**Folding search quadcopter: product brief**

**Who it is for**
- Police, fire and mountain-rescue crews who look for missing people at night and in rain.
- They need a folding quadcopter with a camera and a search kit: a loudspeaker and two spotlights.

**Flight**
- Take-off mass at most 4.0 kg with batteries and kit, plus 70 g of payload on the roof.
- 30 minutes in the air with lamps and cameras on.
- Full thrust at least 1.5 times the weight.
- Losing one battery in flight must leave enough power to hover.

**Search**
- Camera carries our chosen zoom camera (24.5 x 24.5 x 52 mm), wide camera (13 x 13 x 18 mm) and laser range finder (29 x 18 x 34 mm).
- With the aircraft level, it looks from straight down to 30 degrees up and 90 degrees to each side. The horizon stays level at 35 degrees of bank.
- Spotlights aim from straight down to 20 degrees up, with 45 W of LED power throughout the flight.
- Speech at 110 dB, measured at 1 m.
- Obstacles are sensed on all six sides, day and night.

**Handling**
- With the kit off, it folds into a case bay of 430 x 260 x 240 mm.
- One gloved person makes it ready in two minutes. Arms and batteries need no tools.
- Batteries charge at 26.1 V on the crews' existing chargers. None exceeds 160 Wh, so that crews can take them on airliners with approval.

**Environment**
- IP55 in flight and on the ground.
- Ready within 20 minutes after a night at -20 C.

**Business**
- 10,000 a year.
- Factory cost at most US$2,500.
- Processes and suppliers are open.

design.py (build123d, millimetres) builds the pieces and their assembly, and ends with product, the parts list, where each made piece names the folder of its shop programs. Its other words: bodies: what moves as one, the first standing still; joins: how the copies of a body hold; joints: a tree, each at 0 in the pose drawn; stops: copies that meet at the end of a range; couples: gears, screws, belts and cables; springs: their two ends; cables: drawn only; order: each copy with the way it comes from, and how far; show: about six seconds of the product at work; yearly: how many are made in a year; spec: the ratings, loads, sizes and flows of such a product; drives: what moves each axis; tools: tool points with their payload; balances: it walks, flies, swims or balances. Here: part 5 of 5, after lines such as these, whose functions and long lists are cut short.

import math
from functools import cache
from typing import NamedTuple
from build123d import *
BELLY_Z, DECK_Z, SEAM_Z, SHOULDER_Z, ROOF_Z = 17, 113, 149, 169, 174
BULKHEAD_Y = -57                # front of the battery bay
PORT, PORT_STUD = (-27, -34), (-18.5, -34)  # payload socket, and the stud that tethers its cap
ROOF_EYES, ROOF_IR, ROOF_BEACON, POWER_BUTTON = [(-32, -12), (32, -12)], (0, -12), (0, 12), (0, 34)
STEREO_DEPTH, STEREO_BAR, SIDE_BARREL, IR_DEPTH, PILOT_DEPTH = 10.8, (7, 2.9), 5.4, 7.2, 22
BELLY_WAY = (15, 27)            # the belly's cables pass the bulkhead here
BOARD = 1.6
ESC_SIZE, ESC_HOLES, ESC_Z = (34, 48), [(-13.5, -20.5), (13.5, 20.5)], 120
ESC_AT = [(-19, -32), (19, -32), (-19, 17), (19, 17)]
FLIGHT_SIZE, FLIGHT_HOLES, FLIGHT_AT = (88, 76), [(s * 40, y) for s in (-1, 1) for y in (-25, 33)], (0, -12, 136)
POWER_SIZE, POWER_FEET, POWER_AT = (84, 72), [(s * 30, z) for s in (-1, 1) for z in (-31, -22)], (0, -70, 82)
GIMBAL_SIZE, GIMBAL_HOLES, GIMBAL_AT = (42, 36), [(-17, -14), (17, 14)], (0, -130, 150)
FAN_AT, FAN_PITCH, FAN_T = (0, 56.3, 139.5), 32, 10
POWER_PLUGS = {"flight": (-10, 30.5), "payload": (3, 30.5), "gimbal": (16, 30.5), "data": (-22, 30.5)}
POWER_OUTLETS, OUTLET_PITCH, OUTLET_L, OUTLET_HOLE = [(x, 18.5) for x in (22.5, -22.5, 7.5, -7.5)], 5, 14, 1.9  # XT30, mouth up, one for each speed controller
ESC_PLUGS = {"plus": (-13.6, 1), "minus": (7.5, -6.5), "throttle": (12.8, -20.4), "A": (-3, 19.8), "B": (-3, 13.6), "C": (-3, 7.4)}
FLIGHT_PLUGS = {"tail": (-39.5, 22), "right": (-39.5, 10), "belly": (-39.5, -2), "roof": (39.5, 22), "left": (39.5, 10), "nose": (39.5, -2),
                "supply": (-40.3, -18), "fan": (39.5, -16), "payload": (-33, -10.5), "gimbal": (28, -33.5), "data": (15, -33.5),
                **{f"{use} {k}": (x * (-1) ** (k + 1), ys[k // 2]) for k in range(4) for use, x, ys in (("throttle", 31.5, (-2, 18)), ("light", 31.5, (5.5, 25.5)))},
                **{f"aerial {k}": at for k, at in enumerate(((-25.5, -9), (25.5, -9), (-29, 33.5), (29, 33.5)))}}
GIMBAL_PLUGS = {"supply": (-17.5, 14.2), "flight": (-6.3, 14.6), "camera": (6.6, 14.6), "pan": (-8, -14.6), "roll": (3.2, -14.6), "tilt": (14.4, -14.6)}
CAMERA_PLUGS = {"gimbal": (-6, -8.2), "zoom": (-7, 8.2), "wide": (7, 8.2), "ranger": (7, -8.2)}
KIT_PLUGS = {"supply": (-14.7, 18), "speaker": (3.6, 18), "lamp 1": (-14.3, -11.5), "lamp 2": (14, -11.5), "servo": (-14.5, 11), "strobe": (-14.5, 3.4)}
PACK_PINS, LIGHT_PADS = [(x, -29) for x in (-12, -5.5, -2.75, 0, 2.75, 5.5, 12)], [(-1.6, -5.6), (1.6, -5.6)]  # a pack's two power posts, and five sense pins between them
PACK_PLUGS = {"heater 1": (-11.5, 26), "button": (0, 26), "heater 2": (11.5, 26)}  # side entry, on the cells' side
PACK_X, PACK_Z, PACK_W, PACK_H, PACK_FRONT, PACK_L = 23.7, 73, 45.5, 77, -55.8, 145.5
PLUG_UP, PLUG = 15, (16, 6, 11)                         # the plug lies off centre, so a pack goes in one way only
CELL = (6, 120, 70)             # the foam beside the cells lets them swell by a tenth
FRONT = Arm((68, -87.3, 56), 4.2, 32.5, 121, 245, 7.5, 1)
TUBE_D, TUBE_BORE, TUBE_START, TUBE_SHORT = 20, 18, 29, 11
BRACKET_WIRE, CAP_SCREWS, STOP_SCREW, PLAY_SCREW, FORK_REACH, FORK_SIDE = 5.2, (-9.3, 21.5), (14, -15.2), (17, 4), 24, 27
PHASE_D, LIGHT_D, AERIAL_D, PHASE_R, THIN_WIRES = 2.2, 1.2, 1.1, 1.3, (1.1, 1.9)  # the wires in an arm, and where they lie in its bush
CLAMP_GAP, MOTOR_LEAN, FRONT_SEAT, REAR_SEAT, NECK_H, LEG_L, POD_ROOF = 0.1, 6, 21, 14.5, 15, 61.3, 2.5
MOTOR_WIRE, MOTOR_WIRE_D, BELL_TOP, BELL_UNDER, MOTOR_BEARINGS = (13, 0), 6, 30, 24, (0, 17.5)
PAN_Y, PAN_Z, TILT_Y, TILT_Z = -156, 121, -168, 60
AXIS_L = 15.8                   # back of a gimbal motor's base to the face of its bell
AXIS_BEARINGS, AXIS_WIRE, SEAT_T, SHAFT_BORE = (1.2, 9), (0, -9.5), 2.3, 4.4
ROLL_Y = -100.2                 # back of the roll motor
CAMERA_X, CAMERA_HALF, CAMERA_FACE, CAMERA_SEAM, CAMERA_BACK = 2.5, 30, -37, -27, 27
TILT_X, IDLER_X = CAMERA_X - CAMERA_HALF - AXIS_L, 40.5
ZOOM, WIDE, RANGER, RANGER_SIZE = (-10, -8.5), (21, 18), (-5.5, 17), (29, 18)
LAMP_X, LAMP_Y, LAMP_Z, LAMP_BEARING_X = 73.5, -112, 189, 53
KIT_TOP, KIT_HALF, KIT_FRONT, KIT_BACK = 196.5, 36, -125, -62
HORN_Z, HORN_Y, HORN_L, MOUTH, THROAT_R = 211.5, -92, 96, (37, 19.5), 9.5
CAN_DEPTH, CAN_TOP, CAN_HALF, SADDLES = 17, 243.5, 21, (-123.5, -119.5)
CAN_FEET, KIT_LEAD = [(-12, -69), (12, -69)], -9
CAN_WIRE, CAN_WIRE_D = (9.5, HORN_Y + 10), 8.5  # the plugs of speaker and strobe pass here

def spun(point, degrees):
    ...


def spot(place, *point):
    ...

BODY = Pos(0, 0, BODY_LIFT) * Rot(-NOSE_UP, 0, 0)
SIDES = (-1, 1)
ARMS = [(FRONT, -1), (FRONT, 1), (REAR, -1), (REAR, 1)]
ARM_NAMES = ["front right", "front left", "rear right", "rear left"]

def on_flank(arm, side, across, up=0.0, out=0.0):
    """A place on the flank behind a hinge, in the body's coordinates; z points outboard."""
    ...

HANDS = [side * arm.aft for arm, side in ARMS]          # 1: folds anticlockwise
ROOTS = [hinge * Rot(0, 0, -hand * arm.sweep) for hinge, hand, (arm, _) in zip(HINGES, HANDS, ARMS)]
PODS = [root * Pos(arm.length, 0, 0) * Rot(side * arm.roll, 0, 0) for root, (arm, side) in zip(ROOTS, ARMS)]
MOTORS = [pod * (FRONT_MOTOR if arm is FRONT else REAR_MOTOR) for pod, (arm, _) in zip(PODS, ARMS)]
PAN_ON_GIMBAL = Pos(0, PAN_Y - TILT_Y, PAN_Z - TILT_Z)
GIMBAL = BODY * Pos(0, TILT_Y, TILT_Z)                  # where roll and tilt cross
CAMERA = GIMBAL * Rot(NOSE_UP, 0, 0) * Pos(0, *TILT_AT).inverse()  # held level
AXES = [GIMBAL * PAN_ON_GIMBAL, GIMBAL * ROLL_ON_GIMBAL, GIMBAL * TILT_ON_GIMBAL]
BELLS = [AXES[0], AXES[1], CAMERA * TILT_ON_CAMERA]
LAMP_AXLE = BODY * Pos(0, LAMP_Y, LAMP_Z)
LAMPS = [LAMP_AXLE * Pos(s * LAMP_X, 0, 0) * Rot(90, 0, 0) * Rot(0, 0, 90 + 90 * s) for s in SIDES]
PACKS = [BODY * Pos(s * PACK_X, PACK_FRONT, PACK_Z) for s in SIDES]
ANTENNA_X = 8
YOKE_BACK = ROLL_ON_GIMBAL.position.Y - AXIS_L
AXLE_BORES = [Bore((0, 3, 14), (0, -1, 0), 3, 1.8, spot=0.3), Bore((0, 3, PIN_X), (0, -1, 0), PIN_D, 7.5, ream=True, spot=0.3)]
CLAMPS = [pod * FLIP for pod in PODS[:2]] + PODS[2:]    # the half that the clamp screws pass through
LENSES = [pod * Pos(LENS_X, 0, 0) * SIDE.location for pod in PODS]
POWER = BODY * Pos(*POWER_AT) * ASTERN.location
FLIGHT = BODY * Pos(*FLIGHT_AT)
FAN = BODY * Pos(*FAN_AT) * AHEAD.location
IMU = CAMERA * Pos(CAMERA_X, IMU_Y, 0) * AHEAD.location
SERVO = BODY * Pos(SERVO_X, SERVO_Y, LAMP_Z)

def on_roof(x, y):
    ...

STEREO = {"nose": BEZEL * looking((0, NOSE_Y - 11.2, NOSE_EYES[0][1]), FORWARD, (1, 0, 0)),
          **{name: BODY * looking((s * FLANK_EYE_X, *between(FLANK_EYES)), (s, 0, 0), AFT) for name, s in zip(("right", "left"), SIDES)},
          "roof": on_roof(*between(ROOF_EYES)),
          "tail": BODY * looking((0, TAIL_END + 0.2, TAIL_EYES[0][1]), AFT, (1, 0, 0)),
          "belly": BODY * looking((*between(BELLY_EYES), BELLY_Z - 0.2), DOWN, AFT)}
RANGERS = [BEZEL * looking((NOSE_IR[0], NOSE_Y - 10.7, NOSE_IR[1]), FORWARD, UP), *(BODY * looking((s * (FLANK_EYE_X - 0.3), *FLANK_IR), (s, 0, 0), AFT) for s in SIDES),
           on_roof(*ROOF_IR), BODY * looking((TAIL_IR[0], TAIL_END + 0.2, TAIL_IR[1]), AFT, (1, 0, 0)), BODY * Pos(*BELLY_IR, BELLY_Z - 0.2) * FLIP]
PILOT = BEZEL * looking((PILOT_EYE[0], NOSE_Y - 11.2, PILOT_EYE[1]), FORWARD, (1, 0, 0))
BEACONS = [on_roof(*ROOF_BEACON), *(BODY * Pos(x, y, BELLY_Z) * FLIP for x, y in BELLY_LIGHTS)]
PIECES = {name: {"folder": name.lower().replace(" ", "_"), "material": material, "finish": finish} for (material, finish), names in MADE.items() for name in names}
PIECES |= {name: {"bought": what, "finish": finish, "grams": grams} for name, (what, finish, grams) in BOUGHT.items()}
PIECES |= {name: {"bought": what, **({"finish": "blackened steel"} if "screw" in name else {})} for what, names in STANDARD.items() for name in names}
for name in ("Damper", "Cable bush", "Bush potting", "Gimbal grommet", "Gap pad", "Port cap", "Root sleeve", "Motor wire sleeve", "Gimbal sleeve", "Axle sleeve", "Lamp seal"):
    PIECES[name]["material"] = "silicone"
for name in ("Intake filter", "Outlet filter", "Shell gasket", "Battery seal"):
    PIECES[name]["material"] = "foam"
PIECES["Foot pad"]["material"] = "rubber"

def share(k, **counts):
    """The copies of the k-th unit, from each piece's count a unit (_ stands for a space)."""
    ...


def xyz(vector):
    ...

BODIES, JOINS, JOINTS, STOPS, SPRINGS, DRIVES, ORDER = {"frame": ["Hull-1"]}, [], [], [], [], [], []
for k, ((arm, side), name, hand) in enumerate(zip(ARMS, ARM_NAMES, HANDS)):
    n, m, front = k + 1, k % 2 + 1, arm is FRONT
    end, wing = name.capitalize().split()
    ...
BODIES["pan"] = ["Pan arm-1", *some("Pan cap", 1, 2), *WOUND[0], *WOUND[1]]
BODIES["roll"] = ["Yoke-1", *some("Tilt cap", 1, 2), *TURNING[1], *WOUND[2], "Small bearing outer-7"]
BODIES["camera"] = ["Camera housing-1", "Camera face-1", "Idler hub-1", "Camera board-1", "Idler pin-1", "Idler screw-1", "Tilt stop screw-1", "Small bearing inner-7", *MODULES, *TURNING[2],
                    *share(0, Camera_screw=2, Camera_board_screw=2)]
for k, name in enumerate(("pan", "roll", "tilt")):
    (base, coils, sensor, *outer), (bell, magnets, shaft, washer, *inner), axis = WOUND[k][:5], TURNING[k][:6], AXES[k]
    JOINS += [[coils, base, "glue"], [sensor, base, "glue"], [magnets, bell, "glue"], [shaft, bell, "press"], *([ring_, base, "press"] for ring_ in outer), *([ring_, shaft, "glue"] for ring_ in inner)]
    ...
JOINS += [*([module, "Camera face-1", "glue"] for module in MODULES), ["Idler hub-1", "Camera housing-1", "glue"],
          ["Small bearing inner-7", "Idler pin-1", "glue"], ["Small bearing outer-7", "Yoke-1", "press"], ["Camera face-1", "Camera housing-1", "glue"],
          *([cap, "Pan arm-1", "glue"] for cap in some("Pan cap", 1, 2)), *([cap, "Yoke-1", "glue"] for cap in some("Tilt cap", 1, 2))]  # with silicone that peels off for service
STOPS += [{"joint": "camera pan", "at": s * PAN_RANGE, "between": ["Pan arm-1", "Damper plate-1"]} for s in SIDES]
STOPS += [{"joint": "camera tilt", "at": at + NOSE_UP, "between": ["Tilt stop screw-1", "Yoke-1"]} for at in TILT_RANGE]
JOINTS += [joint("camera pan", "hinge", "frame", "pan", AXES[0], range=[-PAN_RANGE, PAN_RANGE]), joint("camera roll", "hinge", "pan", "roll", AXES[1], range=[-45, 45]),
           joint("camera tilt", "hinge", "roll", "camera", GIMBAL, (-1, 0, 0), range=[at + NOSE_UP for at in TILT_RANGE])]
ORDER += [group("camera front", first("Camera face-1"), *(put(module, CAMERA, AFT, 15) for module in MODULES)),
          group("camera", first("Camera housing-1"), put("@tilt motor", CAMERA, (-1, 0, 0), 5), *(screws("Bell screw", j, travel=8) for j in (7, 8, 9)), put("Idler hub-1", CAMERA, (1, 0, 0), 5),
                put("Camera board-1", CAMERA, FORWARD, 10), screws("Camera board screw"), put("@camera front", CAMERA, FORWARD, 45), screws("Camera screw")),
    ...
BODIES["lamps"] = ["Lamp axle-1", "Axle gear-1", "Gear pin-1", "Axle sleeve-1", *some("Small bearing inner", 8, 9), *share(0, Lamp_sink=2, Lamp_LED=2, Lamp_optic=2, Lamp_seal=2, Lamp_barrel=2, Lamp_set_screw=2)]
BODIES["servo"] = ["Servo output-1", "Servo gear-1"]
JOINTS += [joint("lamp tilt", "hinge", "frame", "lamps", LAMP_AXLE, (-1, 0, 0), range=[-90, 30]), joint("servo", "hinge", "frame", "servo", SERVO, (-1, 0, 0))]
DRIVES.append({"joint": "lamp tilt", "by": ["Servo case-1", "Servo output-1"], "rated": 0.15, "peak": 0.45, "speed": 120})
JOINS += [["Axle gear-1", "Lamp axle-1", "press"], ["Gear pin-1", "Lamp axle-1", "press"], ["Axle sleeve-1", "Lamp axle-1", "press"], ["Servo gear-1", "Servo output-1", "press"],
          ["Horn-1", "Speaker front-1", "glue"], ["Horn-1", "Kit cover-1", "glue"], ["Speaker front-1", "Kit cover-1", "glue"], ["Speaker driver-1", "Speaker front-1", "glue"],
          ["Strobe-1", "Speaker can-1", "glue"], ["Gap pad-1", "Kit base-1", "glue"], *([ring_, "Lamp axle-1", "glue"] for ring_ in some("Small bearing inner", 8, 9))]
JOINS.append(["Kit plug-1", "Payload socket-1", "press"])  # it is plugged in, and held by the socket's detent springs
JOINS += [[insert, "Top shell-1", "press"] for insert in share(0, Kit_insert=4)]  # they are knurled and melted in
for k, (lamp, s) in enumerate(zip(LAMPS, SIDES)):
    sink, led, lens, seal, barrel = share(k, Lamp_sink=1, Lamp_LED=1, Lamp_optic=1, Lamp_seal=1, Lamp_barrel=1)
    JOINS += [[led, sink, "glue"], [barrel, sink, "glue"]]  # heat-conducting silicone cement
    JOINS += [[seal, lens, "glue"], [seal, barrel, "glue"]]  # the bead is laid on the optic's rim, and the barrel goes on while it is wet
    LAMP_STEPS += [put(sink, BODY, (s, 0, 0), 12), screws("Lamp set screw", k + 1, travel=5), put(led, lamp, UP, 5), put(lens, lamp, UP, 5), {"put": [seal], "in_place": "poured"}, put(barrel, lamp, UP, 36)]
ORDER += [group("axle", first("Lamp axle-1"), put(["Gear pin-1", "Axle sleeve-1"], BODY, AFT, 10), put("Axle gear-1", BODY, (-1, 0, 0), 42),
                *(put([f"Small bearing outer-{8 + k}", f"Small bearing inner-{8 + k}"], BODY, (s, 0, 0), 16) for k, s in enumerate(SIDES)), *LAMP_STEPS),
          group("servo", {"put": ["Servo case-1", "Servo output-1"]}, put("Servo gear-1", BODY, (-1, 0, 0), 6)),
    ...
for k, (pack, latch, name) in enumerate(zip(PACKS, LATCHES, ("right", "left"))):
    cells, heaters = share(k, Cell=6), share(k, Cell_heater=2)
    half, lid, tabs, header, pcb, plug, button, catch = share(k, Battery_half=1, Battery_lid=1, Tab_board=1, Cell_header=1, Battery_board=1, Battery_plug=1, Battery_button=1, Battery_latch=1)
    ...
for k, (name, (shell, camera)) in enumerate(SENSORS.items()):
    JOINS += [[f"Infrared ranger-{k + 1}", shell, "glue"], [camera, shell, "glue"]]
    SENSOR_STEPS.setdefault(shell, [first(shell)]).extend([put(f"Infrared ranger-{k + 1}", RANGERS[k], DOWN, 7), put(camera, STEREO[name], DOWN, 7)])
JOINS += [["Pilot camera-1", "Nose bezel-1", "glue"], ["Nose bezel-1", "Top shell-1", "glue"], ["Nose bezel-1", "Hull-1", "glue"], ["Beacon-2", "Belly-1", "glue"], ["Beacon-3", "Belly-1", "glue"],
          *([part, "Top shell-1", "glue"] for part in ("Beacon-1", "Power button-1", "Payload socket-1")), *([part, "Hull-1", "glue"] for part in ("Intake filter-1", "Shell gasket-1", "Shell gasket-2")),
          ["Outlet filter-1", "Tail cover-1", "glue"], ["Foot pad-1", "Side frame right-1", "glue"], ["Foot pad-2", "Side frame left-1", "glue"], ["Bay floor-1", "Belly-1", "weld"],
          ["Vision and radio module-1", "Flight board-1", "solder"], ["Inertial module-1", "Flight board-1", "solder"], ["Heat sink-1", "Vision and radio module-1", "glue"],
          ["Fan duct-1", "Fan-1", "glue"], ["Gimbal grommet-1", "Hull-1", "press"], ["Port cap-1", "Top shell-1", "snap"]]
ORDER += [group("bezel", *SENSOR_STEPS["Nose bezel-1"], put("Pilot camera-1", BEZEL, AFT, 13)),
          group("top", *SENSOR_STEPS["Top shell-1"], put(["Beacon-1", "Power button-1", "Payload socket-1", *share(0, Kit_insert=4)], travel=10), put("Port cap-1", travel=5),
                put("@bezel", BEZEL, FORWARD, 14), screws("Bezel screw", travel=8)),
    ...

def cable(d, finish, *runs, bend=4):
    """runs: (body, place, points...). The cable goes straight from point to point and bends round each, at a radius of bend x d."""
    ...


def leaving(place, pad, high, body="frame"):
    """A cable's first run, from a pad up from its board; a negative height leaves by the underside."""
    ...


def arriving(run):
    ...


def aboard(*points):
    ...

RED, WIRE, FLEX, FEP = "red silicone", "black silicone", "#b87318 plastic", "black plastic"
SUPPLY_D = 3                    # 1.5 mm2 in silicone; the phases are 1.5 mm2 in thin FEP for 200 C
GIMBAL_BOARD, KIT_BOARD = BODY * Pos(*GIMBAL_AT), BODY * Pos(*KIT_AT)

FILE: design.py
to_flight = lambda plug, high=8: arriving(leaving(FLIGHT, FLIGHT_PLUGS[plug], high))
CABLES = []

# Arms: three phase wires, the light's pair and the aerial's lead pass the pivot on the folded side.
# The phases' crimped contacts are threaded through the bush one by one, and then clicked into their keyed housing; the bush is potted after that.
for k, ((arm, s), name, hand) in enumerate(zip(ARMS, ARM_NAMES, HANDS)):
    front, body, esc = arm is FRONT, f"{name} arm", BODY * Pos(*ESC_AT[k], ESC_Z)

    def along_arm(out, up):
        """out: toward the folded side."""
        across = BRACKET_WIRE + out
        inside = spot(on_flank(arm, s, across, up, -15 - up), 0, 0, 0)
        lead_in = [(s * 31, -58, 131 + up), (inside.X, inside.Y, 131 + up)] if front else []
        return [aboard(*lead_in, inside, on_flank(arm, s, across, up, 7).position),
                (body, ROOTS[k], (1, hand * (across + 2.2), up), (12, hand * (across - 2.2), up), (TUBE_START + 10, hand * out, up)), (body, PODS[k], (-TUBE_SHORT - 4, hand * out, up))]

    for j, phase in enumerate("ABC"):
        out, up = spun((PHASE_R, 0), 120 * j)
        x, y = MOTOR_WIRE[0] + out, MOTOR_WIRE[1] + up
        CABLES.append(cable(PHASE_D, FEP, leaving(esc, ESC_PLUGS[phase], 9), *along_arm(out, up), (body, MOTORS[k], (x, y, -12), (x, y, 6.5)), bend=3.5))
    over = lambda x: [(s * x, -58 if front else 35, 148)]
    CABLES.append(cable(LIGHT_D, RED, leaving(FLIGHT, FLIGHT_PLUGS[f"light {k}"], 10.5), aboard(*over(27)), *along_arm(*THIN_WIRES)[:3],
                        (body, LENSES[k], (0, LIGHT_PADS[0][1] * 0.6, -8), (*LIGHT_PADS[0], 0))))
    aerial = (body, CLAMPS[k], (ANTENNA_X - 3, -1.5, 2), (ANTENNA_X - 3, -0.4, 16)) if front else (body, PODS[k], (0, 0, 1), (0, 0, NECK_H + 6))
    CABLES.append(cable(AERIAL_D, "grey plastic", leaving(FLIGHT, FLIGHT_PLUGS[f"aerial {k}"], 10.5), aboard(*over(24)), *along_arm(THIN_WIRES[0], -THIN_WIRES[1]), aerial))
    for pole, finish, side in (("plus", RED, 1), ("minus", WIRE, -1)):
        (u, v), high = POWER_OUTLETS[k], 12.3
        u, w = u + side * OUTLET_PITCH / 2, BOARD + SUPPLY_D / 2
        CABLES.append(cable(SUPPLY_D, finish, ("frame", POWER, (u, v + OUTLET_L, w), (u, ESC_Z + BOARD + high - POWER_AT[2], w)), arriving(leaving(esc, ESC_PLUGS[pole], high)), bend=3.5))
    edge = FLIGHT_AT[1] + FLIGHT_SIZE[1] / 2 + 6
    round_edge = [leaving(esc, ESC_PLUGS["throttle"], 24)] if front else [leaving(esc, ESC_PLUGS["throttle"], 9), aboard((s * 23, edge, 131), (s * 29, edge, 146))]
    CABLES.append(cable(1.2, WIRE, *round_edge, to_flight(f"throttle {k}")))

# Supplies and data in the body
riser = lambda plug, top, plus=0: ("frame", POWER, *((POWER_PLUGS[plug][0] + plus, y, z) for y, z in ((POWER_PLUGS[plug][1], 0), (POWER_PLUGS[plug][1], -11), (top - POWER_AT[2], -11))))
CABLES += [cable(1.6, RED, riser("flight", 146, 1), aboard((-30, -48, 146)), to_flight("supply")),
           cable(1.6, RED, riser("payload", 156, 2), aboard((*PORT, 156), (*PORT, ROOF_Z - 8))),
           cable(1.4, RED, riser("gimbal", 160, -1), arriving(leaving(GIMBAL_BOARD, GIMBAL_PLUGS["supply"], 8))),
           cable(1.4, WIRE, riser("data", 150), to_flight("data", 12)),
           cable(1.2, WIRE, leaving(FLIGHT, FLIGHT_PLUGS["payload"], 12), aboard((PORT[0], PORT[1] + 4, 155), (PORT[0], PORT[1] + 4, ROOF_Z - 8))),
           cable(1.6, WIRE, leaving(GIMBAL_BOARD, GIMBAL_PLUGS["flight"], 10), aboard((20, -70, 156)), to_flight("gimbal", 12)),
           cable(1.2, RED, ("frame", FAN, (18, -9, FAN_T), (18, -9, FAN_T + 3)), aboard((25, 39, 133), (30, 30, 150)), to_flight("fan", 12))]

# Sensors: each has a flat lead to pins of its own on its group's plug. Those of the belly come up through the tub.
UP_THE_TUB = [(BELLY_WAY[0], -34, 29.4), (BELLY_WAY[0], BULKHEAD_Y + 4, BELLY_WAY[1]), (BELLY_WAY[0], BULKHEAD_Y - 6.5, BELLY_WAY[1]), (0, BULKHEAD_Y - 6.5, 42), (0, BULKHEAD_Y - 5, 143), (-33, -44, 149)]
WAYS = {"nose": [(8, -145, 162), (30, -100, 158), (33, -42, 152)], "right": [(-32, -60, 156), (-33, -30, 153)], "left": [(32, -60, 156), (33, -30, 153)],
        "roof": [(28, 2, 158.6)], "tail": [(0, 76, 160.6), (-10, 60, 160.1), (-10, 43, 160.1), (-27, 34, 158.6)], "belly": UP_THE_TUB}
LEADS = [*((place * Pos(0, 3), STEREO_DEPTH, plug) for plug, place in STEREO.items()), *((place * Pos(-8, -5), IR_DEPTH, plug) for place, plug in zip(RANGERS, STEREO)),
         *zip(BEACONS, [6] * 3, ("roof", "belly", "belly")), (PILOT, PILOT_DEPTH, "nose")]
CABLES += [cable(0.4, FLEX, ("frame", sensor, (0, 0, -depth), (0, 0, -max(depth, STEREO_DEPTH) - 1.8)), aboard(*WAYS[plug]), to_flight(plug)) for sensor, depth, plug in LEADS]
CABLES += [cable(0.6, finish, ("frame", on_roof(*POWER_BUTTON), (x, 0, -6), (x, 0, -8.5)), aboard(*WAYS["roof"]), to_flight("roof")) for x, finish in ((-1, RED), (1, WIRE))]

# Gimbal: round bundles of 0.3 mm cores twist in the hollow shafts, and cross to the next motor behind each cap.
# Their flat plugs, 3.5 x 1.4 in section, are drawn through the shafts endwise before the slit sleeves go in.
PAN_ROOM, LIP_ROOM, CAP_ROOM = -SEAT_T - 2.5, -SEAT_T - 0.95, -SEAT_T - 1.9
ROLL_BACK, PAN_OFF = ROLL_Y - TILT_Y, PAN_ON_GIMBAL.position
REACH = [[aboard((0, PAN_Y, GIMBAL_AT[2] + 8), (0, PAN_Y, PAN_Z + AXIS_L + 1)), ("pan", AXES[0], (0, 0, 2), (0, 0, PAN_ROOM))],
         [("pan", GIMBAL, (0, PAN_OFF.Y + 23, PAN_OFF.Z + PAN_ROOM), (0, ROLL_BACK - 6, 26), (0, ROLL_BACK - LIP_ROOM, 17))],
         [("pan", AXES[1], (0, -11, LIP_ROOM), (0, 0, CAP_ROOM), (0, 0, 4)), ("roll", AXES[1], (0, 0, AXIS_L - 4), (0, 0, AXIS_L + 4.6)),
          ("roll", GIMBAL, (-34, YOKE_BACK - 4.6, 0), (-42.3, 38, 0), (-42.3, 24, 0), (TILT_X + LIP_ROOM, 17, 0))]]
for k, (name, body) in enumerate((("pan", "pan"), ("roll", "pan"), ("tilt", "roll"))):
    start = [leaving(GIMBAL_BOARD, GIMBAL_PLUGS[name], 6.4), *(run for runs in REACH[:k + 1] for run in runs), (body, AXES[k], (*AXIS_WIRE, LIP_ROOM - 0.3 if k else PAN_ROOM))]
    CABLES += [cable(1.1, FEP, *start, (body, AXES[k], (*AXIS_WIRE, 4.3)), bend=3.2),
               cable(0.2, FEP, *start, (body, AXES[k], (*AXIS_WIRE, 3.85), (8, -8, 3.85), (11.4, -2.5, 3.85)), bend=17)]  # the sensor's cores go on from the bundle's end
for d in (0.9, 1):                                      # the cameras' supply, and their signals
    (u, v), w = CAMERA_PLUGS["gimbal"], BOARD + d / 2
    CABLES.append(cable(d, FEP, leaving(GIMBAL_BOARD, GIMBAL_PLUGS["camera"], 6.4), *(run for runs in REACH for run in runs),
                        ("roll", AXES[2], (0, -10, LIP_ROOM), (0, 0, CAP_ROOM), (0, 0, 4)), ("camera", BELLS[2], (0, 0, AXIS_L - 4), (0, 0, AXIS_L + 4.2), (0, -24, AXIS_L + 4.2)),
                        ("camera", IMU, (u - 16, v - 9, w), (u, v - 9, w), (u, v, w)), bend=3.5))
for plug, (x, z), y in (("zoom", ZOOM, CAMERA_FACE + 51.2), ("wide", WIDE, CAMERA_FACE + 17.8), ("ranger", RANGER, CAMERA_FACE + 34)):
    CABLES.append(cable(0.3, FLEX, ("camera", CAMERA, (x, y, z), (x, 16.5, z)), arriving(leaving(IMU, CAMERA_PLUGS[plug], 3, "camera"))))

# Search kit
CABLES += [cable(3, "black rubber", aboard((PORT[0] + 6, PORT[1] - 4, ROOF_Z + 5), (KIT_LEAD, PORT[1] - 4, ROOF_Z + 7), (KIT_LEAD, KIT_BACK + 7, LAMP_Z - 2.2), (KIT_LEAD, KIT_BACK - 8, LAMP_Z - 2.2)),
                 ("frame", KIT_BOARD, (*KIT_PLUGS["supply"], BOARD))),
           *(cable(0.8, finish, ("frame", SERVO, (24, 6 + y, 0), (32, 6 + y, 0)), ("frame", KIT_BOARD, (KIT_PLUGS["servo"][0], KIT_PLUGS["servo"][1] + y, BOARD)))
             for y, finish in ((1, RED), (0, WIRE), (-1, "white silicone"))),
           cable(1.2, RED, leaving(KIT_BOARD, KIT_PLUGS["speaker"], 6), aboard((CAN_WIRE[0] + 0.8, CAN_WIRE[1], KIT_TOP - 6), (CAN_WIRE[0] + 0.8, CAN_WIRE[1], KIT_TOP + 4), (8.3, HORN_Y + 10, HORN_Z - 7.2))),
           cable(1, WIRE, leaving(KIT_BOARD, KIT_PLUGS["strobe"], 7), aboard((CAN_WIRE[0] - 0.8, CAN_WIRE[1] + 2.5, KIT_TOP - 6), (CAN_WIRE[0] - 0.8, CAN_WIRE[1] + 3.3, KIT_TOP + 6), (9, HORN_Y + 13.6, 222),
                                                                              (6, HORN_Y + 5, 229), (0, HORN_Y + 5, 231), (0, HORN_Y + CAN_DEPTH - 6, 231)))]
for lamp, s, plug in zip(LAMPS, SIDES, ("lamp 1", "lamp 2")):  # each lamp's supply and its thermistor's pair, on either side of the gear's pin
    for d, finish, up, pins, pads in ((0.8, RED, s, 0, 1), (0.5, WIRE, -s, 4, -1)):
        x, (u, v) = AXLE_BORES[0].at[2], KIT_PLUGS[plug]
        CABLES.append(cable(d, finish, leaving(KIT_BOARD, (u, v + pins), 8), aboard((x, LAMP_Y + 17, LAMP_Z + 2)),
                            ("lamps", LAMP_AXLE, (x - s * 0.5, 6, up * 0.45), (x - s * 0.3, 0, up * 0.5), (s * 22, 0, up * 1.35), (s * 36, 0, up * 1.35)), ("lamps", lamp, (0, pads, 0), (0, 2 * pads, 10.5))))

# Batteries: the cells' current passes their own tabs, the tab board and its header, with no wire.
for pack, name in zip(PACKS, ("right battery", "left battery")):
    over = CELL[2] / 2 + 0.8                            # the heaters' and the button's leads lie on the cells, and enter their plugs from above
    to_plug = lambda u, z: ((u, 20, over), (u, 9.8, over - 2), (u, 9.8, z))
    CABLES += [cable(0.4, FLEX, (name, pack, (s * 18.5, 30, 32), (s * 18.5, 30, over), *to_plug(*PACK_PLUGS[plug]))) for s, plug in zip(SIDES, ("heater 1", "heater 2"))]
    CABLES += [cable(0.4, FLEX, (name, pack, (x, PACK_L - 6, PLUG_UP), (x, PACK_L - 7.5, PLUG_UP), (x, PACK_L - 7.5, over), *to_plug(x, PACK_PLUGS["button"][1]))) for x in (-1, 1)]

SPIN = dict(zip((f"{name} rotor" for name in ARM_NAMES), (-1, 1, -1, 1)))  # seen along each motor; diagonal rotors turn alike
SEARCH = [{}, {"camera tilt": -50, "lamp tilt": -50}, {"camera pan": 70, "camera roll": 20}, {"camera pan": -70, "camera roll": -20},
          {"camera pan": 0, "camera roll": 0, "camera tilt": -90, "lamp tilt": -85}, {"camera tilt": 0, "lamp tilt": 0}]

product = {
    "name": "Folding quadcopter with search kit",
    "yearly": 10000,
    "pieces": PIECES,
    "bodies": BODIES,
    "joins": JOINS,
    "joints": JOINTS,
    "stops": STOPS,
    "couples": [{"follows": "servo", "drive": "lamp tilt", "ratio": -1, "between": ["Servo gear-1", "Axle gear-1"]}],
    "springs": SPRINGS,
    "drives": DRIVES,
    "tools": [{"on": "Top shell-1", "at": xyz(spot(BODY, 0, 0, ROOF_Z)), "payload_kg": 0.07}],
    "balances": True,
    # Rails. Two packs, 26.1 V and 35 A each, feed the power board through an ideal diode each, so neither charges the other. It feeds four
    # speed controllers (17 A each, three phase wires to a rotor, no encoder; they brake only while the rail is under 29 V), the payload port
    # (an electronic fuse, 4.5 A, dead until the flight controller has read the kit's code resistor), the flight board (fused, 2 A) and 9 V, 3 A for the gimbal.
    # The flight board makes four rails: 3.3 V, 0.6 A for its controller and inertial module, which never leaves the board; 5 V, 4 A for the vision and
    # radio module alone (2.4 A); 3.3 V, 2 A for cameras, rangers and both satellite receivers; and 5 V, 2 A for beacons, arm lights and fan. Each plug has a
    # resettable fuse. The gimbal board has a 1 A bridge and two Hall inputs for each motor, and makes 5 V for the camera board and its three modules.
    # The kit board drives two lamps at 1.5 A, and makes 12 V for the speaker's amplifier and 5 V for servo and strobe. It dims the lamps by a sixth
    # while the speaker sounds, so the kit takes 3.9 A at most. It also dims a lamp whose thermistor passes 85 C: full light lasts some minutes in a
    # hover and may then fall, by calculation not below 45 W for the pair; in still air it falls further.
    # Each pack has three 20 A fuses side by side and switches its plus pole; its heaters lie behind that switch, on a fuse of their own. The power
    # button, or a pack's own, wakes the packs' controllers, which precharge the rail through 11 ohm and switch on once it is within 2 V of the
    # cells; the converters wait 0.3 s for that. Held down, the button switches the packs off.
    # There is no stop button: the pilot's stick command takes the throttle off.
    "cables": CABLES,
    "order": ORDER,
    "show": [{"move": {**{rotor: sense * 720 * (k + 1) for rotor, sense in SPIN.items()}, **pose}, "seconds": 1.1, "steady": True, **({"light": True} if k == 1 else {})} for k, pose in enumerate(SEARCH)],
    # IP55: the seam has a gasket and a lip, bezel, sensors, lamp optics, brackets and side frames are bedded in silicone, the battery plugs have seals, the hinges'
    # bushes are potted and the gimbal's cables have a grommet. The cooling air comes and goes through filters; what rain gets past them drains
    # from the deck and the feet. The legs, the rear motors, the hinge locks and the kit drain too, and every board that rain can reach is varnished.
    "spec": {"grams": 4000, "volts": 26.1, "watts": 520, "ip": 55, "run_hours": 0.5, "hot": dict.fromkeys(share(0, Cell_heater=4), 45),
             "loads": [{"on": f"Motor base-{k + 1}", "newtons": 18, "way": [0, 0, 1], "at": xyz(MOTORS[k].position)} for k in (0, 2)]},  # a rotor's full thrust
}
